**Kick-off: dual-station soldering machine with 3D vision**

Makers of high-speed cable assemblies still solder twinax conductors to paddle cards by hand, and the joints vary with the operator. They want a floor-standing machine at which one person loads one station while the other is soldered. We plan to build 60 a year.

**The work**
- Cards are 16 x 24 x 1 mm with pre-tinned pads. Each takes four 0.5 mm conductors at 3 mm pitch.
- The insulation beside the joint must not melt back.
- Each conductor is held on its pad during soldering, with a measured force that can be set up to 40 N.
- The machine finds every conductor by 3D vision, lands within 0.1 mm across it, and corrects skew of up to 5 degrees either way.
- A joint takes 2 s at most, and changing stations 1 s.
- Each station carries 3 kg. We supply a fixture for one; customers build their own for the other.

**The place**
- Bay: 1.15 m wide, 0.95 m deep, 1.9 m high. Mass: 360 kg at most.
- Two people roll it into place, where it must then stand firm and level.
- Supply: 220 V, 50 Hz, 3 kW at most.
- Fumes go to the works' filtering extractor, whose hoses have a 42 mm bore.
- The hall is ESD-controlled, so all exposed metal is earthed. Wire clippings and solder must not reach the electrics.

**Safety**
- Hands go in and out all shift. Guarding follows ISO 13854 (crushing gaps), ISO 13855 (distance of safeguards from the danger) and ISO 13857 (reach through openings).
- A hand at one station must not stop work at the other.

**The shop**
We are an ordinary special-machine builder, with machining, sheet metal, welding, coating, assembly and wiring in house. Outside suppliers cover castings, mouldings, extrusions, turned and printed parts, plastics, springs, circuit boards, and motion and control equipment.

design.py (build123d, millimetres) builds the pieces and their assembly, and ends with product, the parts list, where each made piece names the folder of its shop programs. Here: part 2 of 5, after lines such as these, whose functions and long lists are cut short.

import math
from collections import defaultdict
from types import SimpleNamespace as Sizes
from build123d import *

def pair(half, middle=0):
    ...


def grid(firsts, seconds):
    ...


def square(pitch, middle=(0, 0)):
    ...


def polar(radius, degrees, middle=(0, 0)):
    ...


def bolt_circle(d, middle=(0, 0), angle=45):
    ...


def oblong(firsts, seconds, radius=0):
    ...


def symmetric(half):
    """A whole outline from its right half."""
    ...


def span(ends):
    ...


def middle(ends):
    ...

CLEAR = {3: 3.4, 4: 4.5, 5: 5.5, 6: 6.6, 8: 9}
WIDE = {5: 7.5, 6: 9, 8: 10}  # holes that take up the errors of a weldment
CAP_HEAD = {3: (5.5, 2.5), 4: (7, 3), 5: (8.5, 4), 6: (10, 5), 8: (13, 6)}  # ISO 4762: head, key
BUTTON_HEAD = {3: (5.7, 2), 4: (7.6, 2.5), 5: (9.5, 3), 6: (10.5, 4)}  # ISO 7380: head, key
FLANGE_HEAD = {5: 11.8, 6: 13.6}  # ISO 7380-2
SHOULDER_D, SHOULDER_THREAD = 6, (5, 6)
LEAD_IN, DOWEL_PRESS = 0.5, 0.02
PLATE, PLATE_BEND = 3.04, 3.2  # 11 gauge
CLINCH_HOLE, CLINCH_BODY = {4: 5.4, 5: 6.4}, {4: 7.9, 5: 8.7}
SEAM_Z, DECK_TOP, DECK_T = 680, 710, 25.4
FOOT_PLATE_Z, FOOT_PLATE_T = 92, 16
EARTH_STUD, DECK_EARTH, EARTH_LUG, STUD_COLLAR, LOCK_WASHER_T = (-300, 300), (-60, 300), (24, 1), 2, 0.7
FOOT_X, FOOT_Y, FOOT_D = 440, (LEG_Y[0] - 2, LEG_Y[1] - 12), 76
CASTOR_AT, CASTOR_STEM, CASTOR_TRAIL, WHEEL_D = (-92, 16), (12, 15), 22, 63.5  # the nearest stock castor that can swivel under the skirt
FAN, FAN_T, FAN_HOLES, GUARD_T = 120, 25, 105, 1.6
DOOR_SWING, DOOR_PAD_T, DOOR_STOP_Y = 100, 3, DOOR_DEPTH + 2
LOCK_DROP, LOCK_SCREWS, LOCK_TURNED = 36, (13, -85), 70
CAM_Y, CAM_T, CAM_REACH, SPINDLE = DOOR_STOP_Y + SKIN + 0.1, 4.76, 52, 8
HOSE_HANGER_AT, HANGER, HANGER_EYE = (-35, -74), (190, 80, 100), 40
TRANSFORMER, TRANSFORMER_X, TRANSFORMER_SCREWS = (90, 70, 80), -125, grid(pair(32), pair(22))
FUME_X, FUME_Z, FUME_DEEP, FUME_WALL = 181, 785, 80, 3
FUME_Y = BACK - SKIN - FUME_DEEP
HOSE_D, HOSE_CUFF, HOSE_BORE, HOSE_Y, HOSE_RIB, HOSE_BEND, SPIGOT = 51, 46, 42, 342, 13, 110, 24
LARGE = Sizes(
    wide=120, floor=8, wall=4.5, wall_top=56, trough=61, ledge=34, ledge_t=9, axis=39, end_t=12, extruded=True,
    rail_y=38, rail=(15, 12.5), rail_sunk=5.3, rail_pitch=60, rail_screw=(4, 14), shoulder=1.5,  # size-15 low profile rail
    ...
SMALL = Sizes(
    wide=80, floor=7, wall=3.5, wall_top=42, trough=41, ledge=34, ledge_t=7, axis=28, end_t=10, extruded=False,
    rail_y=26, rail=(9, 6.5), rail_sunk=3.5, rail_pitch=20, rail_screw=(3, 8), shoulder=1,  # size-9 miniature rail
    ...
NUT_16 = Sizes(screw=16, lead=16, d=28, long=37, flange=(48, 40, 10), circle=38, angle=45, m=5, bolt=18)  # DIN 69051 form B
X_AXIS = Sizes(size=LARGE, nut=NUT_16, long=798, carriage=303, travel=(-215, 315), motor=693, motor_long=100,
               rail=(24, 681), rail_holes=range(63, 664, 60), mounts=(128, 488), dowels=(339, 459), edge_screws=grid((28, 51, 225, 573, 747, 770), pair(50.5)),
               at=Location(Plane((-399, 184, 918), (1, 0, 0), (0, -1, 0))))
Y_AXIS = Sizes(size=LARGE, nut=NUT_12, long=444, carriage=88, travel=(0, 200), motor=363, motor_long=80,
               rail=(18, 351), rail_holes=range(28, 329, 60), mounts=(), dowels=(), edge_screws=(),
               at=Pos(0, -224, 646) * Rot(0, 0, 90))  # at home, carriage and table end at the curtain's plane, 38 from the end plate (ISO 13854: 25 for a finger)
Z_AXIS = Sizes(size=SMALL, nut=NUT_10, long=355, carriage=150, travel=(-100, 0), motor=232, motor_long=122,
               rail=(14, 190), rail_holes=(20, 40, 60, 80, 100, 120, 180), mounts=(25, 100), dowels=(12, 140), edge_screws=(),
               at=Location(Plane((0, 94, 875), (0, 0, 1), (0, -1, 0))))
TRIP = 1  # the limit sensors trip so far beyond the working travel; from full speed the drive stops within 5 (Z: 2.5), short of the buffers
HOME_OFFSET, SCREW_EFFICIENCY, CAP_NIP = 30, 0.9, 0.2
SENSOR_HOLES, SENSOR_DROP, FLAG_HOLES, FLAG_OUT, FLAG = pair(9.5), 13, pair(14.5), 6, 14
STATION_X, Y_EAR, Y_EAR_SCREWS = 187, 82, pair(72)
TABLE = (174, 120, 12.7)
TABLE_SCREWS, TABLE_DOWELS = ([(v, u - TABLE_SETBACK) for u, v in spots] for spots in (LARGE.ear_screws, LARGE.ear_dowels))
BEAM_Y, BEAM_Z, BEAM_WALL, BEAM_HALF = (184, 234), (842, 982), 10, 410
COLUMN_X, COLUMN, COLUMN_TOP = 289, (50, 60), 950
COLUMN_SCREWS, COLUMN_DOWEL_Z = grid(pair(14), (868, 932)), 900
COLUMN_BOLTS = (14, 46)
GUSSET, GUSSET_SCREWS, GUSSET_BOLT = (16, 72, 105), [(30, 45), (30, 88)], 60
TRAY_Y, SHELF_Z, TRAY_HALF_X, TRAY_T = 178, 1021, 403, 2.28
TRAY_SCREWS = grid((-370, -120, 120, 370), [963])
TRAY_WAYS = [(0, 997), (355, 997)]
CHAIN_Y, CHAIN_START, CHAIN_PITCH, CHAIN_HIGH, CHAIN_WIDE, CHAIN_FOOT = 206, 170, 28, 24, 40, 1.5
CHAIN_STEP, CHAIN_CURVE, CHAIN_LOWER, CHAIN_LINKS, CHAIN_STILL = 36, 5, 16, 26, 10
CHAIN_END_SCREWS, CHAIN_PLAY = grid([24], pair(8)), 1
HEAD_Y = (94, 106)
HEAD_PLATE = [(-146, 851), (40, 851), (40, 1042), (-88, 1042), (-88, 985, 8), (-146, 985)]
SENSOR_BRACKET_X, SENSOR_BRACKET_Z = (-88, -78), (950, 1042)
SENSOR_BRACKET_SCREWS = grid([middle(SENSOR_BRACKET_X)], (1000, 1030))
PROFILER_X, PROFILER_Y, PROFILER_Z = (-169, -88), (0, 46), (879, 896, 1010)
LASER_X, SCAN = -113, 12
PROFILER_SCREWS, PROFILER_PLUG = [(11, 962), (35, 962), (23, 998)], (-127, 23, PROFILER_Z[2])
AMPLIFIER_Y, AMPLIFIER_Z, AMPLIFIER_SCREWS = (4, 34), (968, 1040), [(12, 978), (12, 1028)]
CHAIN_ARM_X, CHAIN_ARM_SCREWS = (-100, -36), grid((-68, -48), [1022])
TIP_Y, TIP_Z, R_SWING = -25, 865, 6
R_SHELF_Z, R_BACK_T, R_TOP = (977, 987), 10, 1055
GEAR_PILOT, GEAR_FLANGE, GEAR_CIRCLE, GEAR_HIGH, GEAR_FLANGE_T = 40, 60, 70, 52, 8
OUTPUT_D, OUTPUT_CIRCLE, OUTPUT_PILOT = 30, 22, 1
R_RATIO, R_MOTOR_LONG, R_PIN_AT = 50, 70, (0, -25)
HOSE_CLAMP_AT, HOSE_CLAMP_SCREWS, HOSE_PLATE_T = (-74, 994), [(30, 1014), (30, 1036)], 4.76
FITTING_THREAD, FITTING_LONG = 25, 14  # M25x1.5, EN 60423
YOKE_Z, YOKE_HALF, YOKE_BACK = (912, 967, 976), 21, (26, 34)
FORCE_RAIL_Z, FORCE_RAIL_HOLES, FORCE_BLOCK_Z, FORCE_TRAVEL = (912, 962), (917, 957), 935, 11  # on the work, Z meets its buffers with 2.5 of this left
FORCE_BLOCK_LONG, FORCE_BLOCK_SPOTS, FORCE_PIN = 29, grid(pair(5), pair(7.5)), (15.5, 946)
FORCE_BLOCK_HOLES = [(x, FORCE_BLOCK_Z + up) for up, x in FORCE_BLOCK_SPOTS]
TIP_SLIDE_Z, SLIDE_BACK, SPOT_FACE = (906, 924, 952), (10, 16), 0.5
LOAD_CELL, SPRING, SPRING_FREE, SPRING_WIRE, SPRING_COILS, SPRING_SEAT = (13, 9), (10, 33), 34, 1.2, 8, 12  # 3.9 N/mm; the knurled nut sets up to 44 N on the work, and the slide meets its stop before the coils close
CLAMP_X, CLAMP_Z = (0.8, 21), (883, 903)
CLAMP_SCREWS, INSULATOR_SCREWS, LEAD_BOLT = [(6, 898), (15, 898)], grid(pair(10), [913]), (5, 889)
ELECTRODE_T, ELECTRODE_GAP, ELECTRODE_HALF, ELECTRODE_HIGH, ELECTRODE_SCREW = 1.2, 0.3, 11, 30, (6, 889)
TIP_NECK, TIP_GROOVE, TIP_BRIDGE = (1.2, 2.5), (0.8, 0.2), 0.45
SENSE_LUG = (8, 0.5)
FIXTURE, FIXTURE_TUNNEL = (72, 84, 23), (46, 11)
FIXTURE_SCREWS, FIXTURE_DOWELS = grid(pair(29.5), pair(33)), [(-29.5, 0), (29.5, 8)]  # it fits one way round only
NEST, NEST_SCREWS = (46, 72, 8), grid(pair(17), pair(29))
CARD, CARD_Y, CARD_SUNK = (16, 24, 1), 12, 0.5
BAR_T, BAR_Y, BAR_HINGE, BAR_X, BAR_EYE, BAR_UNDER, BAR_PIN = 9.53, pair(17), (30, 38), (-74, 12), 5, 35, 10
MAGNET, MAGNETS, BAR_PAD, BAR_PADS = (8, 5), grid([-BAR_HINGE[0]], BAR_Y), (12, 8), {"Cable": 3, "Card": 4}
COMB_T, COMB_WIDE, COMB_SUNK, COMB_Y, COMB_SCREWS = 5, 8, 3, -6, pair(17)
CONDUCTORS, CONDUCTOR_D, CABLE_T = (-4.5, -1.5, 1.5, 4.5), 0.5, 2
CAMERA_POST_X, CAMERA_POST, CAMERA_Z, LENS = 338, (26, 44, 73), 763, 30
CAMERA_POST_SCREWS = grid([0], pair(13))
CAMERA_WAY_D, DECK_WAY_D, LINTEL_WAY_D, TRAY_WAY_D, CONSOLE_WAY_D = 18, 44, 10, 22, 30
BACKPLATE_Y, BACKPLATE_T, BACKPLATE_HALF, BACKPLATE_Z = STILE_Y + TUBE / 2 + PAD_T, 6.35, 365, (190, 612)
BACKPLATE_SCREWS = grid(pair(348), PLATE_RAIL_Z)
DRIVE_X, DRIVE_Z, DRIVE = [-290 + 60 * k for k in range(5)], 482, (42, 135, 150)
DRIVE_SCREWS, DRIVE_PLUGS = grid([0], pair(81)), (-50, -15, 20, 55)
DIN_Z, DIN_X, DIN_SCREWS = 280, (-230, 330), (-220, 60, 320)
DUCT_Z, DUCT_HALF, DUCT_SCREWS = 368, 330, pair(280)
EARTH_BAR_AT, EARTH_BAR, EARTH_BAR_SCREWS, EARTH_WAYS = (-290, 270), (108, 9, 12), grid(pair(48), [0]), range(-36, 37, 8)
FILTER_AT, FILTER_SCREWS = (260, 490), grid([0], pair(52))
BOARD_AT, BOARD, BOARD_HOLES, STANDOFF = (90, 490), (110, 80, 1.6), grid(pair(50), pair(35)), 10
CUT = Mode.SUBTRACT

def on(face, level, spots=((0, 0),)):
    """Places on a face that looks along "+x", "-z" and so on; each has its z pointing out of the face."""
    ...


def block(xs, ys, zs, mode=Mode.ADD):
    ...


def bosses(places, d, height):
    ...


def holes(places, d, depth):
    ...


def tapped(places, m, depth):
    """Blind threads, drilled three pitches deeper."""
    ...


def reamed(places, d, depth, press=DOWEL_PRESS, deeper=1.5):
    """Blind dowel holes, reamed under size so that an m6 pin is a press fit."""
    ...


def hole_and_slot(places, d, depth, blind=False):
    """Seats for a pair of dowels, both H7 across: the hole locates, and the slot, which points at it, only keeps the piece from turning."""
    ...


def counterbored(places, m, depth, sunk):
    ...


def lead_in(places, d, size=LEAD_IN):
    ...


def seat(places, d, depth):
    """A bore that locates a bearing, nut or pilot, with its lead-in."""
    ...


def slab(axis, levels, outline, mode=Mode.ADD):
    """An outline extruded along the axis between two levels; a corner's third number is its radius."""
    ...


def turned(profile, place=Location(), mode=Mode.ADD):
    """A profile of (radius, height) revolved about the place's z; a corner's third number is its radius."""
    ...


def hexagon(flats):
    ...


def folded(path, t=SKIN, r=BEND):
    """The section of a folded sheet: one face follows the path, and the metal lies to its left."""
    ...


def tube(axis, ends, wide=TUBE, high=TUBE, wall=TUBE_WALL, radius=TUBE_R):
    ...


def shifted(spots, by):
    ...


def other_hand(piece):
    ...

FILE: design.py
def make_hose_hanger():  # a cradle under the roof for the pulse transformer and the upper fitting of the soldering hose
    with BuildPart() as part:
        long, wide, deep = HANGER
        slab("y", pair(wide / 2), folded([(30, 0), (0, 0), (0, -deep), (-long, -deep), (-long, 0), (-long - 30, 0)], PLATE, PLATE_BEND))
        holes(on("-x", 0, [(0, -HANGER_EYE)]), FITTING_THREAD + 0.5, PLATE)
        holes(on("+z", -deep, shifted(TRANSFORMER_SCREWS, (TRANSFORMER_X, 0))), CLEAR[5], PLATE)
    return part.part


def make_fume_box():
    """Behind each fan; its spigot takes the hose, to the side on the left and upward on the right."""
    with BuildPart() as part:
        slab("y", (0, FUME_DEEP), oblong(pair(FAN / 2), pair(FAN / 2), 5))
        slab("y", (FUME_WALL, FUME_DEEP), oblong(pair(FAN / 2 - FUME_WALL), pair(FAN / 2 - FUME_WALL), 2), CUT)
        for x, z in square(FAN_HOLES):
            slab("y", (0, FUME_DEEP), oblong(pair(6, x), pair(6, z), 3))
        spigot = [(HOSE_Y - FUME_Y, 0)]
        bosses(on("-x", -FAN / 2, spigot), HOSE_BORE, SPIGOT)
        holes(on("-x", -FAN / 2 - SPIGOT, spigot), HOSE_BORE - 2 * FUME_WALL, SPIGOT + FUME_WALL)
        holes(on("-y", 0), FAN - 10, FUME_WALL)
        holes(on("-y", 0, square(FAN_HOLES)) + on("+y", FUME_DEEP, square(FAN_HOLES)), 3.3, 16)
    return part.part


# ---------------------------------------------------------------- gantry

def make_column():
    with BuildPart() as part:
        wide, deep = COLUMN
        block(pair(wide / 2), (0, deep), (0, COLUMN_TOP - DECK_TOP))
        slab("y", (-5, 0), symmetric([(5, 0), (5, GUSSET[2], 3)]))  # rib
        counterbored(on("+y", deep, shifted(COLUMN_SCREWS, (0, -DECK_TOP))), 6, deep, 20)
        reamed(on("-y", 0, [(0, COLUMN_DOWEL_Z - DECK_TOP)]), 6, 9)
        tapped(on("-z", 0, grid([0], COLUMN_BOLTS)), 8, 18)
        tapped(on("-x", -wide / 2, GUSSET_SCREWS) + on("+x", wide / 2, GUSSET_SCREWS), 6, 13)
    return part.part


def make_gusset():
    with BuildPart() as part:
        t, deep, high = GUSSET
        slab("x", pair(t / 2), [(0, 0), (deep, 0), (deep, 30), (COLUMN[1] - 10, high), (0, high)])
        holes(on("+x", t / 2, GUSSET_SCREWS), CLEAR[6], t)
        tapped(on("-z", 0, [(0, GUSSET_BOLT)]), 8, 18)
        tapped(on("-y", 0, [(0, 21)]), 5, 8)  # for a cable clip
    return part.part


def make_beam():
    with BuildPart() as part:
        half, z = span(BEAM_Y) / 2, middle(BEAM_Z)
        tube("x", pair(BEAM_HALF), span(BEAM_Y), span(BEAM_Z), BEAM_WALL, 1)
        for spots, d in ((grid(X_AXIS.mounts, LARGE.mount_y), 6), (X_AXIS.edge_screws, 4), (grid(X_AXIS.dowels, [0]), 6 - DOWEL_PRESS)):
            holes(on("-y", -half, shifted(front_spots(X_AXIS, spots), (0, -z))), d, BEAM_WALL)
        for x in pair(COLUMN_X):
            holes(on("+y", half, shifted([*COLUMN_SCREWS, (0, COLUMN_DOWEL_Z)], (x, -z))), 6, BEAM_WALL)
        holes(on("+y", half, shifted(TRAY_SCREWS, (0, -z))), 4, BEAM_WALL)
    return part.part


def make_chain_tray():
    with BuildPart() as part:
        t = TRAY_T
        slab("x", pair(TRAY_HALF_X), folded([(TRAY_Y, SHELF_Z + 10), (TRAY_Y, SHELF_Z - t), (BEAM_Y[1], SHELF_Z - t), (BEAM_Y[1], COLUMN_TOP + 3)], t, 2))
        holes(on("-y", BEAM_Y[1], TRAY_SCREWS), CLEAR[4], t)
        holes(on("-y", BEAM_Y[1], TRAY_WAYS), TRAY_WAY_D, t)
        holes(on("+z", SHELF_Z, shifted(CHAIN_END_SCREWS, (CHAIN_START, CHAIN_Y))), CLINCH_HOLE[4], t)
    return part.part


def chain_pins(shift=0):
    """Each pin of the energy chain as x, z and the heading of the link that follows, with the head so far from its drawn place."""
    spot, pins = (CHAIN_START, SHELF_Z + CHAIN_FOOT + CHAIN_HIGH / 2), []
    for k in range(CHAIN_LINKS + 1):
        heading = 180 - CHAIN_STEP * min(max(k + 1 - CHAIN_LOWER + shift / 2 / CHAIN_PITCH, 0), CHAIN_CURVE)
        pins.append((*spot, heading))
        spot = polar(CHAIN_PITCH, heading, spot)
    return pins


CHAIN_PINS = chain_pins()
CHAIN_ARM_Z = CHAIN_PINS[-1][1] - CHAIN_HIGH / 2 - CHAIN_FOOT


def make_chain_arm():
    with BuildPart() as part:
        foot = CHAIN_ARM_SCREWS[0][1] - 18
        slab("x", CHAIN_ARM_X, folded([(CHAIN_Y + CHAIN_WIDE / 2, CHAIN_ARM_Z), (HEAD_Y[1], CHAIN_ARM_Z), (HEAD_Y[1], foot)], PLATE, PLATE_BEND))
        slab("y", pair(10, HEAD_Y[1]), oblong((CHAIN_ARM_X[0] - 10, SENSOR_BRACKET_X[1] + 1), (foot - 10, SENSOR_BRACKET_Z[1]), 4), CUT)
        holes(on("-y", HEAD_Y[1], CHAIN_ARM_SCREWS), CLEAR[5], PLATE)
        holes(on("+z", CHAIN_ARM_Z, shifted(CHAIN_END_SCREWS, (CHAIN_PINS[-1][0], CHAIN_Y))), CLINCH_HOLE[4], PLATE)
    return part.part


# ---------------------------------------------------------------- screw modules

def housing_face(axis):
    """Where the bearing block's cap lies along the module."""
    return axis.motor - axis.size.drive_gap


def foot_spots(axis, block_ys, plate_ys):
    """The screws, or the dowels, under bearing block and motor plate."""
    s = axis.size
    return grid([housing_face(axis) + row for row in s.housing_rows], block_ys) + grid([axis.motor - s.plate_t + 5], plate_ys)


def sensor_stations(axis):
    low, high = (axis.carriage + end for end in axis.travel)
    return (low - TRIP - FLAG / 2, low + HOME_OFFSET, high + TRIP + FLAG / 2)


def base_section(s):
    """Each rail lies against a shoulder. The extruded section is hollow, with rounded corners."""
    half, trough, datum, r = s.wide / 2, s.trough / 2, s.rail_y + s.rail[0] / 2, 0.5 * s.extruded
    outline = symmetric([(half, 0, 2 * r), (half, s.wall_top, 2 * r), (half - s.wall, s.wall_top, 2 * r), (half - s.wall, s.ledge + s.shoulder, r),
                         (datum, s.ledge + s.shoulder), (datum, s.ledge), (trough, s.ledge, r), (trough, s.floor, r)])
    return outline, [oblong((side * (trough + s.wall), side * (half - s.wall)), (s.floor - 2, s.ledge - s.ledge_t), 2) for side in (-1, 1) if s.extruded]


def base_seats(s):
    """The floor and the two rail seats, as y, y, z and the shoulder at the second y: milled in one set-up with the dowel holes, so that screw and rails lie true."""
    trough = s.trough / 2
    return [(0.6 - trough, trough - 0.6, s.floor, 0), *((side * (trough + 0.5), side * (s.rail_y + s.rail[0] / 2), s.ledge, s.shoulder) for side in (-1, 1))]


def module_base(axis):
    s = axis.size
    with BuildPart() as part:
        outline, voids = base_section(s)
        slab("x", (0, axis.long), outline)
        for void in voids:
            slab("x", (0, axis.long), void, CUT)
        (holes if s.extruded else tapped)(on("+z", s.ledge, grid(axis.rail_holes, pair(s.rail_y))), s.m, s.ledge_t)
        if axis.mounts:
            holes(on("+z", s.floor, grid(axis.mounts, s.mount_y)), CLEAR[s.mount_m], s.floor)
            hole_and_slot(on("+z", s.floor, grid(axis.dowels, [0])), s.mount_m, s.floor)
        if axis.edge_screws:
            holes(on("-z", 0, axis.edge_screws), CLEAR[4], s.ledge + s.shoulder)
        feet = on("-z", 0, foot_spots(axis, s.foot_screws, s.plate_screws))
        holes(feet, CLEAR[s.m], s.floor)
        lead_in(feet, CLEAR[s.m], (2.24 * s.m + 0.4 - CLEAR[s.m]) / 2)  # ISO 10642 heads, 0.2 under the face
        for spots in (foot_spots(axis, [0], [])[::-1], foot_spots(axis, [], s.plate_dowels)):
            hole_and_slot(on("-z", 0, spots), s.m, s.floor)
        tapped(on("+y", s.wide / 2, [(u + a, s.wall_top - SENSOR_DROP) for u, a in grid(sensor_stations(axis), SENSOR_HOLES)]), 3, 6)
        tapped(on("-x", 0, s.end_screws) + on("+x", axis.long, s.end_screws), s.m, 2 * s.m + 0.5)
        reamed(on("-x", 0, s.end_dowels) + on("+x", axis.long, s.end_dowels), s.m, s.dowel / 2 + 1, deeper=0.5)
    return part.part


def base_dowels(axis):
    return grid(axis.dowels, [0]) + foot_spots(axis, [0], axis.size.plate_dowels)


def make_x_base():
    return module_base(X_AXIS)


def make_y_base():
    return module_base(Y_AXIS)


def make_z_base():
    return module_base(Z_AXIS)


def cover_section(s):
    return symmetric([(s.cover / 2, 0, 0.5), (s.cover / 2, s.cover_t * 0.7, 0.5), (s.cover / 2 - 7, s.cover_t)])


def cover_spots(axis):
    return grid((-axis.size.end_t / 2, axis.long + axis.size.end_t / 2), axis.size.cover_screws)


def module_cover(axis):
    s = axis.size
    with BuildPart() as part:
        slab("x", (-s.end_t, axis.long + s.end_t), cover_section(s) if s.extruded else oblong(pair(s.cover / 2), (0, s.cover_t)))
        holes(on("+z", s.cover_t, cover_spots(axis)), CLEAR[3], s.cover_t)
    return part.part


def make_x_cover():
    return module_cover(X_AXIS)


def make_y_cover():
    return module_cover(Y_AXIS)


def make_z_cover():
    return module_cover(Z_AXIS)


def end_plate(s, half_outline):
    """The same plate closes both ends; at the idle end it takes the floating bearing and the two buffers."""
    slab("x", (-s.end_t, 0), symmetric(half_outline))
    seat(on("+x", 0, [(0, s.axis)]), s.idle[1], s.idle_seat)
    counterbored(on("-x", -s.end_t, s.end_screws), s.m, s.end_t, s.m + 0.4)
    hole_and_slot(on("+x", 0, s.end_dowels), s.m, s.dowel / 2 + 0.5, blind=True)
    holes(on("+x", 0, s.buffers), s.buffer_stud[0], s.end_t)
    tapped(on("+z", s.cover_z, grid([-s.end_t / 2], s.cover_screws)), 3, 8)


def make_x_end_plate():
    with BuildPart() as part:
        end_plate(LARGE, [(LARGE.wide / 2, 0, 1), (LARGE.wide / 2, LARGE.cover_z, 3)])
    return part.part


Y_EAR_Z = DECK_TOP - Y_AXIS.at.position.Z


def make_y_end_plate():
    with BuildPart() as part:
        end_plate(LARGE, [(LARGE.wide / 2, 0, 1), (LARGE.wide / 2, LARGE.wall_top), (LARGE.wide / 2 - 3, Y_EAR_Z, 3.5), (Y_EAR, Y_EAR_Z), (Y_EAR, LARGE.cover_z, 1)])
        holes(on("+z", LARGE.cover_z, grid([-LARGE.end_t / 2], Y_EAR_SCREWS)), CLEAR[5], LARGE.cover_z - Y_EAR_Z)
    return part.part


def make_z_end_plate():
    with BuildPart() as part:
        end_plate(SMALL, [(SMALL.wide / 2, 0, 1), (SMALL.wide / 2, SMALL.cover_z, 3)])
    return part.part


def block_spots(s):
    return [(u + a, v + b) for u, v in grid(s.blocks, pair(s.rail_y)) for a, b in s.block_holes]


def lug_spots(s):
    return shifted(s.lug_screws, (-s.carriage / 2, 0))


def carriage(s):
    """A bridge over the screw; its two ears rise through the slots beside the cover."""
    with BuildPart() as part:
        slab("z", (s.under, s.ear_top), oblong(pair(s.carriage / 2), pair(s.wide / 2), 1))
        block(pair(s.carriage / 2), pair(s.ear), (s.top, s.ear_top), CUT)
        counterbored(on("+z", s.ear_top, block_spots(s) + lug_spots(s)), s.m, s.ear_top - s.under, s.ear_top - s.top + s.sunk)
        holes(on("+z", s.ear_top, s.ear_screws), s.ear_m, s.ear_top - s.under)
        reamed(on("+z", s.ear_top, s.ear_dowels), s.ear_m, 7)
        tapped(on("+y", s.wide / 2, grid(FLAG_HOLES, [s.under + 5])), 3, 6)
    return part.part


def make_carriage():
    return carriage(LARGE)


def make_z_carriage():
    return carriage(SMALL)


def nut_bracket(axis):
    s, nut = axis.size, axis.nut
    with BuildPart() as part:
        slab("x", (0, s.lug), oblong(pair(s.housing / 2), (s.lug_under, s.under), 1))
        seat(on("-x", 0, [(0, s.axis)]), nut.d, s.lug)
        tapped(on("-x", 0, bolt_circle(nut.circle, (0, s.axis), nut.angle)), nut.m, nut.bolt - nut.flange[2] + 1.5)
        tapped(on("+z", s.under, s.lug_screws), s.m, 2 * s.m)
    return part.part


def make_x_nut_bracket():
    return nut_bracket(X_AXIS)


def make_y_nut_bracket():
    return nut_bracket(Y_AXIS)


def make_z_nut_bracket():
    return nut_bracket(Z_AXIS)


def bearing_block(s):
    """The dowel under the bearings takes the screw's thrust, the other keeps the block in line, and two rows of screws take the tipping moment; the toe runs on under the nut bracket."""
    _, outer, wide, _ = s.thrust
    with BuildPart() as part:
        slab("x", (-s.housing_long, -CAP_NIP), oblong(pair(s.housing / 2), (s.floor, s.housing_top), 1))
        far, near = (on("-z", s.floor, grid([row], s.foot_screws)) for row in s.housing_rows)
        if s.toe:
            long, high = s.toe
            slab("x", (-s.housing_long - long, -s.housing_long), symmetric([(s.housing / 2, s.floor, 1), (s.housing / 2, s.floor + high)]))
            holes(far, s.m, high)
        tapped(near if s.toe else near + far, s.m, s.foot_screw - s.floor + 1.5)
        reamed(on("-z", s.floor, grid(s.housing_rows, [0])), s.m, s.dowel / 2)
        seat(on("+x", -CAP_NIP, [(0, s.axis)]), outer, 2 * wide - CAP_NIP)  # H7; the rings stand proud, so that the cap clamps them
        holes(on("+x", 0, [(0, s.axis)]), outer - 3.5, s.housing_long)
        tapped(on("+x", -CAP_NIP, square(s.cap_holes, (0, s.axis))), 3, 6)
    return part.part


def make_bearing_block():
    return bearing_block(LARGE)


def make_z_bearing_block():
    return bearing_block(SMALL)


def bearing_cap(s):
    with BuildPart() as part:
        slab("x", (0, PLATE), oblong(pair(s.housing / 2), pair(s.under - 1 - s.axis), 2))
        holes(on("+x", PLATE), s.thrust[1] - 3.5, PLATE)
        holes(on("+x", PLATE, square(s.cap_holes)), CLEAR[3], PLATE)
    return part.part


def make_bearing_cap():
    return bearing_cap(LARGE)


def make_z_bearing_cap():
    return bearing_cap(SMALL)


def screw_spacer(s):
    with BuildPart() as part:
        bosses(on("+z", 0), s.thrust[3] - 0.5, s.spacer)
        chamfer(part.edges().sort_by(Axis.Z)[-1], 0.3)
        holes(on("+z", s.spacer), s.thrust[0] + 0.2, s.spacer)
    return part.part


def make_screw_spacer():
    return screw_spacer(LARGE)


def make_z_screw_spacer():
    return screw_spacer(SMALL)


def motor_plate(s):
    with BuildPart() as part:
        slab("x", (-s.plate_t, 0), oblong(pair(s.flange / 2), (s.floor, s.axis + s.flange / 2), 1))
        seat(on("+x", 0, [(0, s.axis)]), s.pilot, 3.5)  # H7, for the servo's pilot
        holes(on("+x", 0, [(0, s.axis)]), s.coupling[0] + 3, s.plate_t)
        holes(on("+x", 0, bolt_circle(s.circle, (0, s.axis))), s.m, s.plate_t)
        tapped(on("-z", s.floor, grid([5 - s.plate_t], s.plate_screws)), s.m, s.foot_screw - s.floor + 1.5)
        reamed(on("-z", s.floor, grid([5 - s.plate_t], s.plate_dowels)), s.m, s.dowel / 2)
    return part.part


def make_motor_plate():
    return motor_plate(LARGE)


def make_z_motor_plate():
    return motor_plate(SMALL)


def make_sensor_flag():
    """Screwed to the carriage's side; its blade runs through the slotted sensors."""
    with BuildPart() as part:
        block(pair(FLAG_HOLES[1] + 4), (0, FLAG_OUT), pair(4))
        slab("y", (FLAG_OUT - 1.5, FLAG_OUT), oblong(pair(FLAG / 2), (-13, 0)))
        fillet(part.edges().filter_by(Axis.Y).filter_by(lambda e: abs(e.center().Z + 4) < 0.01 and abs(e.center().X) < FLAG), 2.5)
        holes(on("+y", FLAG_OUT, grid(FLAG_HOLES, [0])), CLEAR[3], FLAG_OUT)
    return part.part


# ---------------------------------------------------------------- head

def front_spots(axis, spots, along=0):
    """Spots on an upright module, as x and z in the machine."""
    return [(round(p.X, 3), round(p.Z, 3)) for p in ((axis.at * Pos(along + u, v)).position for u, v in spots)]


X_EAR_SCREWS, X_EAR_DOWELS = (front_spots(X_AXIS, spots, X_AXIS.carriage) for spots in (LARGE.ear_screws, LARGE.ear_dowels))
Z_EAR_SCREWS, Z_EAR_DOWELS = (front_spots(Z_AXIS, spots, Z_AXIS.carriage) for spots in (SMALL.ear_screws, SMALL.ear_dowels))
X_DOWELS, Z_DOWELS = (front_spots(axis, grid(axis.dowels, [0])) for axis in (X_AXIS, Z_AXIS))
R_BACK = HEAD_Y[0] - SMALL.ear_top - TIP_Y  # from the tip's axis to the Z carriage


def make_head_plate():
    with BuildPart() as part:
        t = span(HEAD_Y)
        slab("y", (0, t), HEAD_PLATE)
        counterbored(on("-y", 0, X_EAR_SCREWS), 5, t, 6)
        hole_and_slot(on("-y", 0, X_EAR_DOWELS), 5, t)
        holes(on("-y", 0, CHAIN_ARM_SCREWS), 5, t)
        holes(on("-y", 0, front_spots(Z_AXIS, grid(Z_AXIS.mounts, SMALL.mount_y))), 4, t)
        reamed(on("-y", 0, Z_DOWELS), 4, 7)
        holes(on("-y", 0, SENSOR_BRACKET_SCREWS), CLEAR[5], t)
    return part.part


def make_sensor_bracket():
    with BuildPart() as part:
        t, (under, top) = span(SENSOR_BRACKET_X), SENSOR_BRACKET_Z
        slab("x", (0, t), [(PROFILER_Y[0], under, 2), (PROFILER_Y[1], under), (HEAD_Y[0], HEAD_PLATE[-1][1]), (HEAD_Y[0], top), (PROFILER_Y[0], top, 2)])
        counterbored(on("+x", t, PROFILER_SCREWS), 4, t, 4.5)
        holes(on("+x", t, AMPLIFIER_SCREWS), 3, t)
        tapped(on("+y", HEAD_Y[0], shifted(SENSOR_BRACKET_SCREWS, (-SENSOR_BRACKET_X[0], 0))), 5, 10)
    return part.part

def make_r_bracket():  # about the tip's axis
    with BuildPart() as part:
        (under, top), front, web = R_SHELF_Z, -GEAR_FLANGE / 2 - 2, R_BACK - R_BACK_T
        slab("x", pair(SMALL.wide / 2), [(front, under), (R_BACK, under), (R_BACK, R_TOP), (web, R_TOP), (web, top), (front, top)])
        seat(on("+z", top), GEAR_PILOT, top - under)
        holes(on("+z", top, bolt_circle(GEAR_CIRCLE)), 4, top - under)
        holes(on("+z", top, [R_PIN_AT]), SHOULDER_THREAD[0], top - under)
        holes(on("-y", web, Z_EAR_SCREWS), CLEAR[4], R_BACK_T)
        hole_and_slot(on("-y", web, Z_EAR_DOWELS), 4, R_BACK_T)
        tapped(on("+x", SMALL.wide / 2, shifted(HOSE_CLAMP_SCREWS, (-TIP_Y, 0))), 4, 9)
    return part.part


def make_hose_plate():  # carries the end fitting of the soldering hose
    with BuildPart() as part:
        (y, z), back = HOSE_CLAMP_AT, TIP_Y + R_BACK
        top = HOSE_CLAMP_SCREWS[1][1] + 8
        slab("x", (0, HOSE_PLATE_T), [(y - 20, z - 20, 8), (y + 20, z - 20), (back + 1, z + 4, 3), (back + 1, top, 3), (back - 20, top), (y - 20, z + 20, 8)])
        holes(on("-x", 0, HOSE_CLAMP_SCREWS), CLEAR[4], HOSE_PLATE_T)
        holes(on("-x", 0, [HOSE_CLAMP_AT]), FITTING_THREAD + 0.5, HOSE_PLATE_T)
    return part.part


def make_tip_yoke():
    with BuildPart() as part:
        foot, under, top = YOKE_Z
        slab("x", pair(YOKE_HALF), [(R_PIN_AT[1] - 11, under), (YOKE_BACK[0], under), (YOKE_BACK[0], foot), (YOKE_BACK[1], foot), (YOKE_BACK[1], top), (R_PIN_AT[1] - 11, top)])
        holes(on("+z", top, [R_PIN_AT]), 13, top - under)  # the stop screw meets its wall at 8 degrees
        holes(on("+z", top), OUTPUT_D, OUTPUT_PILOT)
        holes(on("+z", top, bolt_circle(OUTPUT_CIRCLE)), CLEAR[3], top - under)
        holes(on("+z", top), 4, top - under)
        holes(on("+y", YOKE_BACK[1], grid([0], FORCE_RAIL_HOLES)), 3, span(YOKE_BACK))
        holes(on("+y", YOKE_BACK[1], [FORCE_PIN]), SHOULDER_THREAD[0], span(YOKE_BACK))
    return part.part


def make_tip_slide():
    with BuildPart() as part:
        (under, shoulder, top), (front, back) = TIP_SLIDE_Z, SLIDE_BACK
        slab("x", pair(YOKE_HALF), [(-8, under), (front, under), (front, shoulder - 5), (back, shoulder - 5), (back, top), (front, top), (front, shoulder), (-8, shoulder)])
        holes(on("+z", shoulder), SPRING[0] + 1, SPRING_SEAT)
        counterbored(on("-y", front, FORCE_BLOCK_HOLES), 3, back - front, SPOT_FACE)
        tapped(on("+y", front, INSULATOR_SCREWS), 3, 8)
        x, z = FORCE_PIN
        with BuildSketch(on("+y", back, [(x, z - FORCE_TRAVEL / 2)])[0]):
            SlotOverall(FORCE_TRAVEL + SHOULDER_D, SHOULDER_D + 0.4, rotation=90)
        extrude(amount=front - back, mode=CUT)
    return part.part


def make_force_spring():
    with BuildPart() as part:
        turned(oblong((SPRING[0] / 2 - SPRING_WIRE, SPRING[0] / 2), (0, SPRING[1])))
    return part.part


def make_insulator():
    with BuildPart() as part:
        slab("y", SLIDE_BACK, oblong(pair(CLAMP_X[1]), (CLAMP_Z[0], TIP_SLIDE_Z[1] - 5.5), 1))
        block(pair(CLAMP_X[1]), (SLIDE_BACK[0] - 4, SLIDE_BACK[0]), (CLAMP_Z[1], TIP_SLIDE_Z[0]))  # this ledge levels both clamps and passes the tip's force to the slide
        holes(on("+y", SLIDE_BACK[1], INSULATOR_SCREWS + symmetric(CLAMP_SCREWS)), CLEAR[3], span(SLIDE_BACK))
    return part.part


def make_electrode_clamp_right():
    with BuildPart() as part:
        face, back = ELECTRODE_T / 2, SLIDE_BACK[0]
        block(CLAMP_X, (face - 1, back), CLAMP_Z)
        slab("y", (face - 1, face), oblong(pair(ELECTRODE_HALF + 0.05), (TIP_Z, TIP_Z + ELECTRODE_HIGH), 1.7), CUT)  # the electrode's top bears on this shoulder
        holes(on("+y", back, [*CLAMP_SCREWS, ELECTRODE_SCREW]), 3, back - face + 1)
        tapped(on("+x", CLAMP_X[1], [LEAD_BOLT]), 4, 8)
    return part.part


def make_electrode_clamp_left():
    return other_hand(make_electrode_clamp_right())


# ---------------------------------------------------------------- tables, fixture, tip camera

def make_table():
    with BuildPart() as part:
        wide, deep, t = TABLE
        slab("z", (-t, 0), oblong(pair(wide / 2), pair(deep / 2), 2))
        counterbored(on("+z", 0, TABLE_SCREWS), 5, t, 6)
        hole_and_slot(on("+z", 0, TABLE_DOWELS), 5, t)
        holes(on("+z", 0, FIXTURE_SCREWS), 5, t)
        hole_and_slot(on("+z", 0, FIXTURE_DOWELS), 6, t)
    return part.part


def make_fixture_base():
    with BuildPart() as part:
        wide, deep, high = FIXTURE
        slab("z", (0, high), oblong(pair(wide / 2), pair(deep / 2), 2))
        block(pair(FIXTURE_TUNNEL[0] / 2), pair(deep / 2), (0, FIXTURE_TUNNEL[1]), CUT)
        counterbored(on("+z", high, FIXTURE_SCREWS), 5, high, 7)
        ledge, lug = NEST[0] / 2 + 1, BAR_Y[1] - BAR_PIN / 2
        block((ledge, wide / 2), pair(lug), (high, BAR_HINGE[1] + 6))  # both bars turn on this lug
        holes(on("+y", lug, [BAR_HINGE]), SHOULDER_THREAD[0], 2 * lug)
        block((-wide / 2, -ledge), pair(BAR_Y[1] + 6), (high, BAR_UNDER))  # and shut on this rest
        holes(on("+z", BAR_UNDER, MAGNETS), MAGNET[0] + 0.1, MAGNET[1] + 0.1)
        holes(on("+z", high, NEST_SCREWS + grid(COMB_SCREWS, [COMB_Y])), 3, high - FIXTURE_TUNNEL[1])
        reamed(on("-z", 0, FIXTURE_DOWELS), 6, 9)
        tapped(on("-y", -deep / 2, [(0, high - 6)]), 3, 7)  # earthing screw
    return part.part


def make_nest():
    with BuildPart() as part:
        wide, deep, t = NEST
        slab("z", (0, t), oblong(pair(wide / 2), pair(deep / 2), 2))
        slab("z", (t - CARD_SUNK, t), oblong(pair(CARD[0] / 2 + 0.1), pair(CARD[1] / 2 + 0.1, CARD_Y), 1.7), CUT)
        counterbored(on("+z", t, NEST_SCREWS), 3, t, 3.4)
        block(pair(wide / 2), pair(COMB_WIDE / 2 + 0.05, COMB_Y), (t - COMB_SUNK, t), CUT)
        holes(on("+z", t, grid(COMB_SCREWS, [COMB_Y])), CLEAR[3], t)
    return part.part


def make_cable_comb():
    """It stays in the nest; its slots open upward, so that the soldered work lifts out."""
    with BuildPart() as part:
        block(pair(NEST[0] / 2), pair(COMB_WIDE / 2), (0, COMB_T))
        for x in CONDUCTORS:
            block(pair(0.7, x), pair(COMB_WIDE / 2), (COMB_T - 1.6, COMB_T), CUT)
        holes(on("+z", COMB_T, grid(COMB_SCREWS, [0])), CLEAR[3], COMB_T)
    return part.part


def make_clamp_bar():
    """About its hinge, in magnetic steel. A magnet holds it shut with 15 N, twice that at the pad; a finger flicks it open, and it leans past centre on its tail."""
    with BuildPart() as part:
        (nose, tail), under = BAR_X, BAR_UNDER - BAR_HINGE[1]
        slab("y", pair(BAR_T / 2), [(nose, under, 3.5), (-11, under, 5), (-6, -BAR_EYE), (tail, -BAR_EYE), (tail, BAR_EYE, 4), (nose, BAR_EYE, 3.5)])
        holes(on("+y", BAR_T / 2), SHOULDER_D + 0.1, BAR_T)
    return part.part


def make_camera_post():
    with BuildPart() as part:
        wide, deep, high = CAMERA_POST
        lens_z = CAMERA_Z - DECK_TOP
        slab("x", pair(wide / 2), symmetric([(deep / 2, 0), (deep / 2, high, 2)]))
        seat(on("+x", wide / 2, [(0, lens_z)]), LENS, wide)
        holes(on("+y", deep / 2, [(0, lens_z)]), 4, deep / 2)  # set screw
        tapped(on("-z", 0, CAMERA_POST_SCREWS), 5, 12)
    return part.part


# ---------------------------------------------------------------- backplate and board

def make_backplate():
    with BuildPart() as part:
        t = BACKPLATE_T
        slab("y", (0, t), oblong(pair(BACKPLATE_HALF), BACKPLATE_Z, 5))
        holes(on("+y", t, BACKPLATE_SCREWS), WIDE[8], t)
        drives = [spot for x in DRIVE_X for spot in shifted(DRIVE_SCREWS, (x, DRIVE_Z))]
        holes(on("+y", t, drives + grid(DIN_SCREWS, [DIN_Z]) + grid(DUCT_SCREWS, [DUCT_Z]) + shifted(FILTER_SCREWS, FILTER_AT)), 4, t)
        holes(on("+y", t, shifted(EARTH_BAR_SCREWS, EARTH_BAR_AT)), 4, t)
        holes(on("+y", t, shifted(BOARD_HOLES, BOARD_AT)), 3, t)
    return part.part


def make_interface_board():
    with BuildPart() as part:
        wide, high, t = BOARD
        block(pair(wide / 2), pair(high / 2), (0, t))
        holes(on("+z", t, BOARD_HOLES), 3.2, t)
    return part.part


# ---------------------------------------------------------------- bought: fasteners

def shank(m, length):
    tip = min(0.12 * m, 0.6)
    return [(0, -length), (m / 2 - tip, -length), (m / 2, tip - length)]


def make_cap_screw(m, length):
    head, key = CAP_HEAD[m]
    with BuildPart() as part:
        turned([*shank(m, length), (m / 2, 0), (head / 2, 0), (head / 2, 0.9 * m), (0.45 * head, m), (0, m)])
        slab("z", (0.45 * m, m), hexagon(key), CUT)
    return part.part


def make_button_screw(m, length):
    head, key = BUTTON_HEAD[m]
    with BuildPart() as part:
        turned([*shank(m, length), (m / 2, 0), (head / 2, 0), (head / 2, 0.08 * m), (0.45 * head, 0.22 * m), (0.22 * head, 0.55 * m), (0, 0.55 * m)])
        slab("z", (0.2 * m, m), hexagon(key), CUT)
    return part.part


def make_flange_screw(m, length):
    head, key = BUTTON_HEAD[m]
    with BuildPart() as part:
        turned([*shank(m, length), (m / 2, 0), (FLANGE_HEAD[m] / 2, 0), (FLANGE_HEAD[m] / 2, 0.2 * m), (0.45 * head, 0.22 * m), (0.22 * head, 0.55 * m), (0, 0.55 * m)])
        slab("z", (0.2 * m, m), hexagon(key), CUT)
    return part.part


def make_shoulder_screw(long):
    """Its origin is the shoulder's face."""
    with BuildPart() as part:
        turned([*shank(*SHOULDER_THREAD), (SHOULDER_THREAD[0] / 2, 0), (SHOULDER_D / 2, 0), (SHOULDER_D / 2, long), (5, long), (5, long + 4.5, 0.5), (0, long + 4.5)])
        slab("z", (long + 2, long + 4.5), hexagon(3), CUT)
    return part.part


def make_sunk_screw(m, length):
    with BuildPart() as part:
        turned([*shank(m, length), (m / 2, -0.62 * m), (1.12 * m, 0), (0, 0)])
        slab("z", (-0.44 * m, 0), hexagon(BUTTON_HEAD[m][1]), CUT)
    return part.part


def make_tapping_screw(length):
    with BuildPart() as part:
        turned([(0, -length), (0.4, -length), (2.1, 3.4 - length), (2.1, 0), (4, 0), (4, 2), (2.6, 3.5), (0, 3.5)])
        block(pair(2), pair(0.5), (1.6, 3.5), CUT)
        block(pair(0.5), pair(2), (1.6, 3.5), CUT)
    return part.part


def make_set_screw():
    with BuildPart() as part:
        turned([*shank(4, 8), (2, 0), (0, 0)])
        slab("z", (-3.1, 0), hexagon(2), CUT)
    return part.part


def make_nut(m, flats, high):
    with BuildPart() as part:
        slab("z", (0, high), hexagon(flats))
        edge = min(0.06 * flats, high / 4)
        turned([(m / 2, 0), (0.49 * flats, 0), (0.58 * flats, edge), (0.58 * flats, high - edge), (0.49 * flats, high), (m / 2, high)], mode=Mode.INTERSECT)
    return part.part


def make_knurled_nut():
    with BuildPart() as part:
        turned([(2, 0), (4, 0), (4, 5.2), (8, 5.2), (8, 9.2), (2, 9.2)])
    return part.part


def make_clinch_nut(m):
    with BuildPart() as part:
        turned([(m / 2, -0.9), (CLINCH_HOLE[m] / 2, -0.9), (CLINCH_HOLE[m] / 2, 0), (CLINCH_BODY[m] / 2, 0), (CLINCH_BODY[m] / 2, 2), (m / 2, 2)])
    return part.part


def make_ring(bore, outside, high):
    """Washers and bearing rings."""
    with BuildPart() as part:
        turned(oblong((bore / 2, outside / 2), (0, high)))
    return part.part


def make_inner_ring(bearing):
    bore, _, wide, ring = bearing
    return make_ring(bore, ring, wide)


def make_outer_ring(bearing):
    """With its balls and shields, which stand back from the faces."""
    with BuildPart() as part:
        _, outer, wide, ring = bearing
        turned(oblong((outer / 2 - 2, outer / 2), (0, wide), 0.3))
        turned(oblong((ring / 2 + 0.03, outer / 2 - 1), (0.3, wide - 0.3)))
    return part.part


def make_dowel(d, length):
    with BuildPart() as part:
        bosses(on("+z", 0), d, length)
        chamfer(part.edges().filter_by(GeomType.CIRCLE), d / 10)
    return part.part


# ---------------------------------------------------------------- bought: motion

def rail_section(s, play=0):
    half, high = s.rail[0] / 2 + play, s.rail[1]
    return symmetric([(half, 0), (half, 0.5 * high), (half - 0.12 * high, 0.65 * high), (half, 0.8 * high), (half, high + play)])


def make_rail(s, ends, hole_places):
    with BuildPart() as part:
        slab("x", ends, rail_section(s))
        counterbored(on("+z", s.rail[1], grid(range(hole_places[0], hole_places[-1] + 1, s.rail_pitch), [0])), s.m, s.rail[1], s.rail_sunk)
    return part.part


def make_guide_block(s, long, hole_spots):
    with BuildPart() as part:
        _, wide, high = s.block
        block(pair(long / 2 - 5), pair(wide / 2), (s.block_clear, high))
        slab("x", pair(long / 2), oblong(pair(wide / 2 - 0.3), (s.block_clear, high - 0.5), 1))  # end caps with wipers
        slab("x", pair(long / 2), rail_section(s, 0.03), CUT)
        holes(on("+z", high, hole_spots), s.m, s.block_thread)
    return part.part


def screw_thread(axis):
    """The fine thread for the lock nut, along the module; it runs out at the step down to the coupling's seat."""
    face = housing_face(axis)
    return face + 2, face + axis.size.spacer + axis.size.nut[1] + 0.5


def make_ball_screw(axis):
    """Along z, with journals ground to k5; the lock nut passes over the coupling's seat."""
    s = axis.size
    idle, idle_collar, journal, collar = s.idle[0] / 2, s.idle[3] / 2 - 0.5, s.thrust[0] / 2, s.thrust[3] / 2 - 0.5
    track, end, shoulder, step = axis.nut.screw / 2, s.coupling_seat / 2, housing_face(axis) - 2 * s.thrust[2], screw_thread(axis)[1]
    first, last = -s.idle[2] - 1, axis.motor - s.shaft[1] - 1
    with BuildPart() as part:
        turned([(0, first), (idle - 0.4, first), (idle, first + 0.4), (idle, -0.5), (idle_collar, -0.5), (idle_collar, 2), (track, 3), (track, shoulder - 5),
                (collar, shoulder - 4), (collar, shoulder), (journal, shoulder), (journal, step - 0.5), (journal - 0.5, step),
                (end, step), (end, last - 0.4), (end - 0.4, last), (0, last)])
    return part.part


def make_ball_nut(nut):
    across, flats, t = nut.flange
    with BuildPart() as part:
        bosses(on("-x", 0), across, t)
        block((-t, 0), pair(flats / 2), pair(across), Mode.INTERSECT)
        bosses(on("+x", 0), nut.d - 0.04, nut.long)
        holes(on("-x", -t), nut.screw + 0.1, t + nut.long)
        holes(on("-x", -t, bolt_circle(nut.circle, angle=nut.angle)), CLEAR[nut.m], t)
        if nut is NUT_16:
            holes(on("-x", -t, grid([0], pair(nut.circle / 2))), CLEAR[nut.m], t)  # form B has six; four are used
    return part.part


def make_coupling(s):
    d, long = s.coupling
    with BuildPart() as part:
        turned([(s.coupling_seat / 2, -long / 2), (d / 2, -long / 2, 0.5), (d / 2, -4), (d / 2 - 3, -4), (d / 2 - 3, -2), (d / 2, -2), (d / 2, 2), (d / 2 - 3, 2),
                (d / 2 - 3, 4), (d / 2, 4), (d / 2, long / 2, 0.5), (s.shaft[0] / 2, long / 2), (s.shaft[0] / 2, -2.5), (s.coupling_seat / 2, -2.5)])
        holes(on("-y", -d / 2, grid([0.36 * d], pair(long / 2 - 4))), s.m + 1, d / 2 - 2)  # the clamp screws' sockets
    return part.part


def motor_plugs(s, long):
    """Power and encoder plugs, as x and z on the motor's side."""
    return [(long * f, s.flange / 2 - (7 if s is LARGE else 1)) for f in (0.45, 0.8)]


def make_servo(s, long):
    """Case and stator; the shaft points to -x, and the encoder sits under the rear cap."""
    half, corners = s.flange / 2, bolt_circle(s.circle)
    with BuildPart() as part:
        slab("x", (0, long), oblong(pair(half), pair(half), 2))
        for y, z in corners:
            slab("x", (s.flange_t, long), oblong((y - math.copysign(s.m, y), 2 * y), (z - math.copysign(s.m, z), 2 * z), s.m), CUT)
        bosses(on("-x", 0), s.pilot - 0.03, 2.5)
        for x, z in motor_plugs(s, long):
            slab("y", (half, half + 13), oblong(pair(8, x), (z - 12, z + 5.5), 2))
        holes(on("-x", 0, corners), CLEAR[s.m], s.flange_t)
        holes(on("-x", -2.5), s.shaft[0] + 0.1, long - 3)
        holes(on("-x", 14), half + 1, long - 44)
    return part.part


def make_rotor(s, long):
    with BuildPart() as part:
        bosses(on("+x", -s.shaft[1]), s.shaft[0], s.shaft[1] + long - 7)
        chamfer(part.edges().sort_by(Axis.X)[0], LEAD_IN)
        bosses(on("+x", 14.1), s.flange / 2, long - 44.2)  # magnets
    return part.part


def make_buffer(s):
    """A steel body with spanner flats; its outer half is urethane."""
    with BuildPart() as part:
        (m, stud), (d, long) = s.buffer_stud, s.buffer
        turned([*shank(m, stud), (m / 2, 0), (d / 2, 0), (d / 2, long, 1), (0, long)])
        for side in (-1, 1):
            block(pair(d / 2), pair(1, side * d / 2), (2, long / 2 - 1), CUT)
    return part.part


def make_slot_sensor():
    with BuildPart() as part:
        slab("y", (0, 3.6), oblong(pair(13), pair(3.5), 2))
        block(pair(6), (0, 10.5), (-3.5, 14))
        block(pair(6), (3, 7.5), (5, 14), CUT)
        holes(on("+y", 3.6, grid(SENSOR_HOLES, [0])), CLEAR[3], 3.6)
    return part.part


GEAR_OUT = YOKE_Z[2] - OUTPUT_PILOT - R_SHELF_Z[1]  # the output's face, from the gearhead's flange


def make_gearhead_case():
    with BuildPart() as part:
        slab("z", (0, GEAR_FLANGE_T), oblong(pair(GEAR_FLANGE / 2), pair(GEAR_FLANGE / 2), 4))
        slab("z", (0, GEAR_HIGH), oblong(pair(SMALL.flange / 2), pair(SMALL.flange / 2), 2))
        bosses(on("-z", 0), GEAR_PILOT - 0.03, 9)
        holes(on("+z", GEAR_HIGH), OUTPUT_D + 0.02, GEAR_HIGH + 9)
        holes(on("+z", 2.02), OUTPUT_D + 4.06, 6.04)  # crossed-roller race
        holes(on("+z", GEAR_FLANGE_T, bolt_circle(GEAR_CIRCLE)), CLEAR[4], GEAR_FLANGE_T)
        holes(on("+z", GEAR_HIGH, bolt_circle(SMALL.circle)), 3, 9)
    return part.part


def make_gearhead_output():
    with BuildPart() as part:
        r = OUTPUT_D / 2 - 0.02
        turned([(0, GEAR_OUT), (r - 0.3, GEAR_OUT), (r, GEAR_OUT + 0.3), (r, -4), (r + 2, -4), (r + 2, 2), (r, 2), (r, 27), (r - 1, 27), (r - 1, 6), (0, 6)])
        holes(on("-z", GEAR_OUT, bolt_circle(OUTPUT_CIRCLE)), 3, 8)
    return part.part


def make_wave_generator():
    with BuildPart() as part:
        turned([(0, 19), (13.9, 19), (13.9, 26), (8, 26), (8, 44), (SMALL.shaft[0] / 2, 44), (SMALL.shaft[0] / 2, 26), (0, 26)])
    return part.part


def chain_cheeks(outer, inner):
    """The outer cheeks turn on the last link's pins at x = 0; the inner ones carry the pins for the next."""
    half, mid = CHAIN_HIGH / 2, CHAIN_PITCH / 2
    for side in (-1, 1):
        out, step, within = (side * (CHAIN_WIDE / 2 - a) for a in (0, 2.8, 5.6))
        block(pair(1.5, mid), (within, out), pair(half))
        if outer:
            slab("y", (step, out), [(-half, -half, half - 0.1), (mid, -half), (mid, half), (-half, half, half - 0.1)])
        if inner:
            slab("y", (within, step - side * 0.2), [(mid, -half), (CHAIN_PITCH + half, -half, half - 0.1), (CHAIN_PITCH + half, half, half - 0.1), (mid, half)])
            bosses(on("+y", min(within, out), [(CHAIN_PITCH, 0)]), 6.8, 5.6)
        block(pair(4, mid), pair(CHAIN_WIDE / 2 - 5.8), (side * half, side * (half - 2)))
        block(pair(1.5, mid), pair(CHAIN_WIDE / 2), (side * half, side * (half - 2)))
    if outer:
        holes(on("+y", CHAIN_WIDE / 2), 7, CHAIN_WIDE)


def make_chain_link():
    with BuildPart() as part:
        chain_cheeks(True, True)
    return part.part


def make_chain_start():
    with BuildPart() as part:
        chain_cheeks(False, True)
        block((-4, CHAIN_PITCH / 2 + 1.5), pair(CHAIN_WIDE / 2), pair(CHAIN_FOOT, CHAIN_HIGH / 2))
        holes(on("+z", CHAIN_HIGH, [(CHAIN_PITCH - x, y) for x, y in CHAIN_END_SCREWS]), CLEAR[4], CHAIN_HIGH)
    return part.part


def make_chain_end():
    with BuildPart() as part:
        chain_cheeks(True, False)
        block((CHAIN_PITCH / 2 - 1.5, CHAIN_PITCH + 4), pair(CHAIN_WIDE / 2), pair(CHAIN_FOOT, -CHAIN_HIGH / 2))
        holes(on("+z", 0, CHAIN_END_SCREWS), CLEAR[4], CHAIN_HIGH)
    return part.part


# ---------------------------------------------------------------- bought: head and tables

def make_profiler():
    """Its origin lies on the face that is screwed to the bracket."""
    with BuildPart() as part:
        wide, (window, under, top) = span(PROFILER_X), PROFILER_Z
        slab("y", PROFILER_Y, [(-wide, under, 3), (-49, under), (-49, window, 2), (0, window, 2), (0, top, 2), (-wide, top, 3)])
        block((-49, -3), (PROFILER_Y[0], PROFILER_Y[0] + 3), (window, under + 22), CUT)
        slab("z", (window, window + 2), oblong(pair(6, LASER_X - PROFILER_X[1]), pair(17, middle(PROFILER_Y)), 3), CUT)  # laser window: the line lies along Y, and X sweeps it
        bosses(on("-y", PROFILER_Y[0] + 3, [(-17, window + 8)]), 6, 2)  # the window cover's screw
        holes(on("-z", under, [(-65, middle(PROFILER_Y))]), 24, 2)  # camera window
        holes(on("+x", 0, PROFILER_SCREWS), 4, 9)
    return part.part


def make_profiler_plug():
    with BuildPart() as part:
        slab("z", (0, 16), oblong(pair(15), pair(9), 3))
        bosses(on("+z", 16), 9, 6)
    return part.part


def make_amplifier():
    with BuildPart() as part:
        (front, back), (under, top) = AMPLIFIER_Y, AMPLIFIER_Z
        slab("z", AMPLIFIER_Z, [(0, front), (12, front, 1), (12, front + 15), (26, front + 15, 1), (26, back), (0, back)])
        holes(on("+x", 12, AMPLIFIER_SCREWS), CLEAR[3], 12)
    return part.part


def make_amplifier_plug():
    with BuildPart() as part:
        slab("z", (0, 6), oblong(pair(5), pair(6), 1))
    return part.part


def make_load_cell():
    with BuildPart() as part:
        d, high = LOAD_CELL
        turned([*shank(4, high + 19), (2, -high), (d / 2, -high, 0.5), (d / 2, 0, 0.5), (2, 0), (2, 6.5), (0, 6.5)])
    return part.part


def make_electrode():
    """A molybdenum thermode, which solder doesn't wet. Its two legs, a parallel gap apart, meet in one grooved face on the conductor.
    The neck has 1 milliohm when hot and the leads 2, so 800 W drives 515 A and leaves 5 J in the neck in 20 ms; a joint takes about 1 J"""
    with BuildPart() as part:
        (neck, neck_long), (groove, deep), slit, faces = TIP_NECK, TIP_GROOVE, ELECTRODE_GAP / 2, pair(ELECTRODE_T / 2)
        slab("y", faces, [(0, deep), *symmetric([(groove / 2, 0), (neck / 2, 0), (neck / 2, neck_long), (4, 8), (ELECTRODE_HALF, 17), (ELECTRODE_HALF, ELECTRODE_HIGH, 2)])])
        slab("y", faces, symmetric([(slit, deep + TIP_BRIDGE), (slit, 10), (CLAMP_X[0], 14), (CLAMP_X[0], ELECTRODE_HIGH)]), CUT)
        holes(on("+y", faces[1], shifted(symmetric([ELECTRODE_SCREW]), (0, -TIP_Z))), CLEAR[3], ELECTRODE_T)
    return part.part


def make_sense_lug():
    with BuildPart() as part:
        long, t = SENSE_LUG
        bosses(on("+z", 0), 6, t)
        block(pair(1), (0, long), (0, t))
        bosses(on("-y", long, [(0, 1.4)]), 2.4, 4)
        holes(on("+z", t), 3.2, t)
    return part.part


def make_cable_lug():
    with BuildPart() as part:
        slab("z", (0, 1.5), oblong((-12, 4.5), pair(4.5), 2))
        bosses(on("-x", -9, [(0, 3)]), 8, 11)
        holes(on("+z", 1.5), 4.3, 1.5)
    return part.part


def make_earth_stud():
    with BuildPart() as part:
        turned([(0, 0), (6.5, 0), (6.5, STUD_COLLAR), (3, STUD_COLLAR), (3, STUD_COLLAR + 8.4), (2.4, STUD_COLLAR + 9), (0, STUD_COLLAR + 9)])
    return part.part


def make_earth_bar():
    with BuildPart() as part:
        long, deep, high = EARTH_BAR
        block(pair(long / 2), (0, deep), pair(high / 2))
        bosses(on("+y", deep, grid(EARTH_WAYS, [0])), 6, 4)  # terminal screws
        holes(on("-z", -high / 2, grid(EARTH_WAYS, [deep / 2])), 4.2, high / 2)
        holes(on("+y", deep, EARTH_BAR_SCREWS), CLEAR[4], deep)
    return part.part


def make_earth_lug():
    with BuildPart() as part:
        long, t = EARTH_LUG
        bosses(on("+z", 0), 12, t)
        block((0, long), pair(2.5), (0, t))
        bosses(on("-x", long, [(0, 3.2)]), 6, 12)
        holes(on("+z", t), 6.4, t)
    return part.part


def make_hose_fitting():
    with BuildPart() as part:
        turned([(0, -9), (FITTING_THREAD / 2, -9), (FITTING_THREAD / 2, 0), (17, 0), (17, FITTING_LONG, 3), (0, FITTING_LONG)])
        slab("z", (0, 5), hexagon(35))
        holes(on("+z", FITTING_LONG), 19.5, FITTING_LONG + 9)
    return part.part


def make_mains_inlet():
    with BuildPart() as part:
        turned([(0, -9), (10, -9), (10, 0), (14, 0), (14, 3), (11, 3), (11, 9), (9, 9), (9, -3), (0, -3)])
        bosses(on("+z", -3, [polar(4.5, 120 * k) for k in range(3)]), 2.5, 10)
    return part.part


def make_tip_lens():
    with BuildPart() as part:
        turned([(0, -20), (LENS / 2 - 0.03, -20), (LENS / 2 - 0.03, 52), (0, 52)])
    return part.part


def make_ring_light():
    with BuildPart() as part:
        turned([(9, 52), (14.5, 52), (14.5, 58, 1), (9, 58)])
    return part.part


def make_tip_camera():
    with BuildPart() as part:
        bosses(on("+x", 20), 29, 8)
        slab("x", (28, 56), oblong(pair(15), pair(15), 2))
        bosses(on("+z", 14, [(24, 0)]), 5, 7)
        bosses(on("+x", 56, [(0, -8)]), 11, 14)
    return part.part


def make_magnet():
    with BuildPart() as part:
        bosses(on("+z", 0), *MAGNET)
    return part.part


def make_bar_pad(t):
    """Drawn free; on the work it is squeezed by up to a third, and presses with about 8 N."""
    with BuildPart() as part:
        block(pair(BAR_PAD[0] / 2), pair(BAR_PAD[1] / 2), (-t, 0))
    return part.part


def make_paddle_card():
    with BuildPart() as part:
        slab("z", (0, CARD[2]), oblong(pair(CARD[0] / 2), pair(CARD[1] / 2), 1.7))
    return part.part


def make_cable_end():
    with BuildPart() as part:
        slab("y", (-FIXTURE[1] / 2, COMB_Y - 4.5), oblong(pair(7), (0, CABLE_T), 0.9))
        bosses(on("+y", COMB_Y - 4.5, grid(CONDUCTORS, [CARD[2] - CARD_SUNK + CONDUCTOR_D / 2])), CONDUCTOR_D, 16)
    return part.part


# ---------------------------------------------------------------- bought: cabinet and canopy

def make_foot():
    with BuildPart() as part:
        turned([(0, 10), (FOOT_D / 2 - 1, 10), (FOOT_D / 2 - 1, 16, 2), (13, 36), (8, 36), (8, 135), (0, 135)])
        slab("z", (36, 47), hexagon(19))
    return part.part


def make_foot_pad():
    with BuildPart() as part:
        turned([(0, 0), (FOOT_D / 2, 0, 2), (FOOT_D / 2, 10, 0.8), (0, 10)])
    return part.part


AXLE = (CASTOR_TRAIL, WHEEL_D / 2 + 1 - FOOT_PLATE_Z)  # the feet lift the wheels just off the floor


def make_castor_fork():
    with BuildPart() as part:
        bosses(on("+z", 0), *CASTOR_STEM)
        slab("z", (-5, 0), hexagon(30))
        bosses(on("-z", -5), 56, 13)
        x, z = AXLE
        slab("y", pair(21), [(-27, -16), (-22, -38), (x - 4, z - 16, 11), (x + 15, z - 2, 11), (23, -16)])
        block(pair(60), pair(17), (-21, -FOOT_PLATE_Z), CUT)
        holes(on("+y", 21, [AXLE]), 8, 42)
    return part.part


def make_castor_axle():
    with BuildPart() as part:
        bosses(on("+y", -28), 8, 56)
        for side in (-1, 1):
            slab("y", (21 * side, 26 * side), hexagon(13))
    return part.part


def make_castor_wheel():
    with BuildPart() as part:
        r = WHEEL_D / 2
        turned([(4.05, -16.5), (11, -16.5), (12, -12), (r - 10, -12), (r - 8, -15), (r, -15, 6), (r, 15, 6), (r - 8, 15), (r - 10, 12), (12, 12), (11, 16.5), (4.05, 16.5)], on("+y", 0)[0])
    return part.part


def make_lock_case():
    with BuildPart() as part:
        slab("y", (-5, 0), oblong(pair(16), pair(54, -LOCK_DROP), 3))
        slab("y", (0, 16), oblong(pair(12), pair(43.5, -LOCK_DROP), 2))
        slab("y", (-5, 5), [(-10, -50), (10, -50), (10, 10, 9), (-10, 10, 9)], CUT)  # the handle folds into this well
        block(pair(10), (-5, -3), (-83, -50), CUT)
        slab("y", (-5, -3), oblong(pair(9), (-72, -52), 1))
        bosses(on("-y", -5, [(0, -62)]), 13, 1.5)  # key barrel
        holes(on("+y", 16), 12.1, 12)
        holes(on("+y", 0, grid([0], LOCK_SCREWS)), 3, 4.5)
    return part.part


def lock_spindle(start):
    bosses(on("+y", start), 12, CAM_Y - start)
    slab("y", (CAM_Y, CAM_Y + CAM_T - 0.5), oblong(pair(SPINDLE / 2), pair(SPINDLE / 2), 0.5))
    holes(on("+y", CAM_Y + CAM_T), 5, 12)


def make_lock_handle():
    with BuildPart() as part:
        slab("x", pair(9), [(-5.5, 9), (-14, 9, 5), (-66, -27, 4), (-55, -45, 4), (-46, -37), (-44, -26), (-14, -7), (-5.5, -7)])
        holes([Pos(0, -60.5, -36) * Rot(121, 0, 0) * Pos(0, 0, 1)], 11, 3)
        lock_spindle(-6)
    return part.part


def make_latch_barrel():
    with BuildPart() as part:
        bosses(on("-y", 0), 28, 3)
        bosses(on("+y", 0), 22, 18)
        holes(on("-y", -3), 17, 8)
        holes(on("-y", -3), 12.1, 21)
    return part.part


def make_latch_insert():
    """Only a square key turns it, since mains and the gantry lie behind the rear doors."""
    with BuildPart() as part:
        bosses(on("-y", 4.9), 16.8, 2)
        slab("y", (-3, 3), oblong(pair(4), pair(4), 0.5))
        lock_spindle(4)
    return part.part


def make_door_pad():
    with BuildPart() as part:
        block((-10, 2), (-DOOR_PAD_T, 0), pair(50))
    return part.part
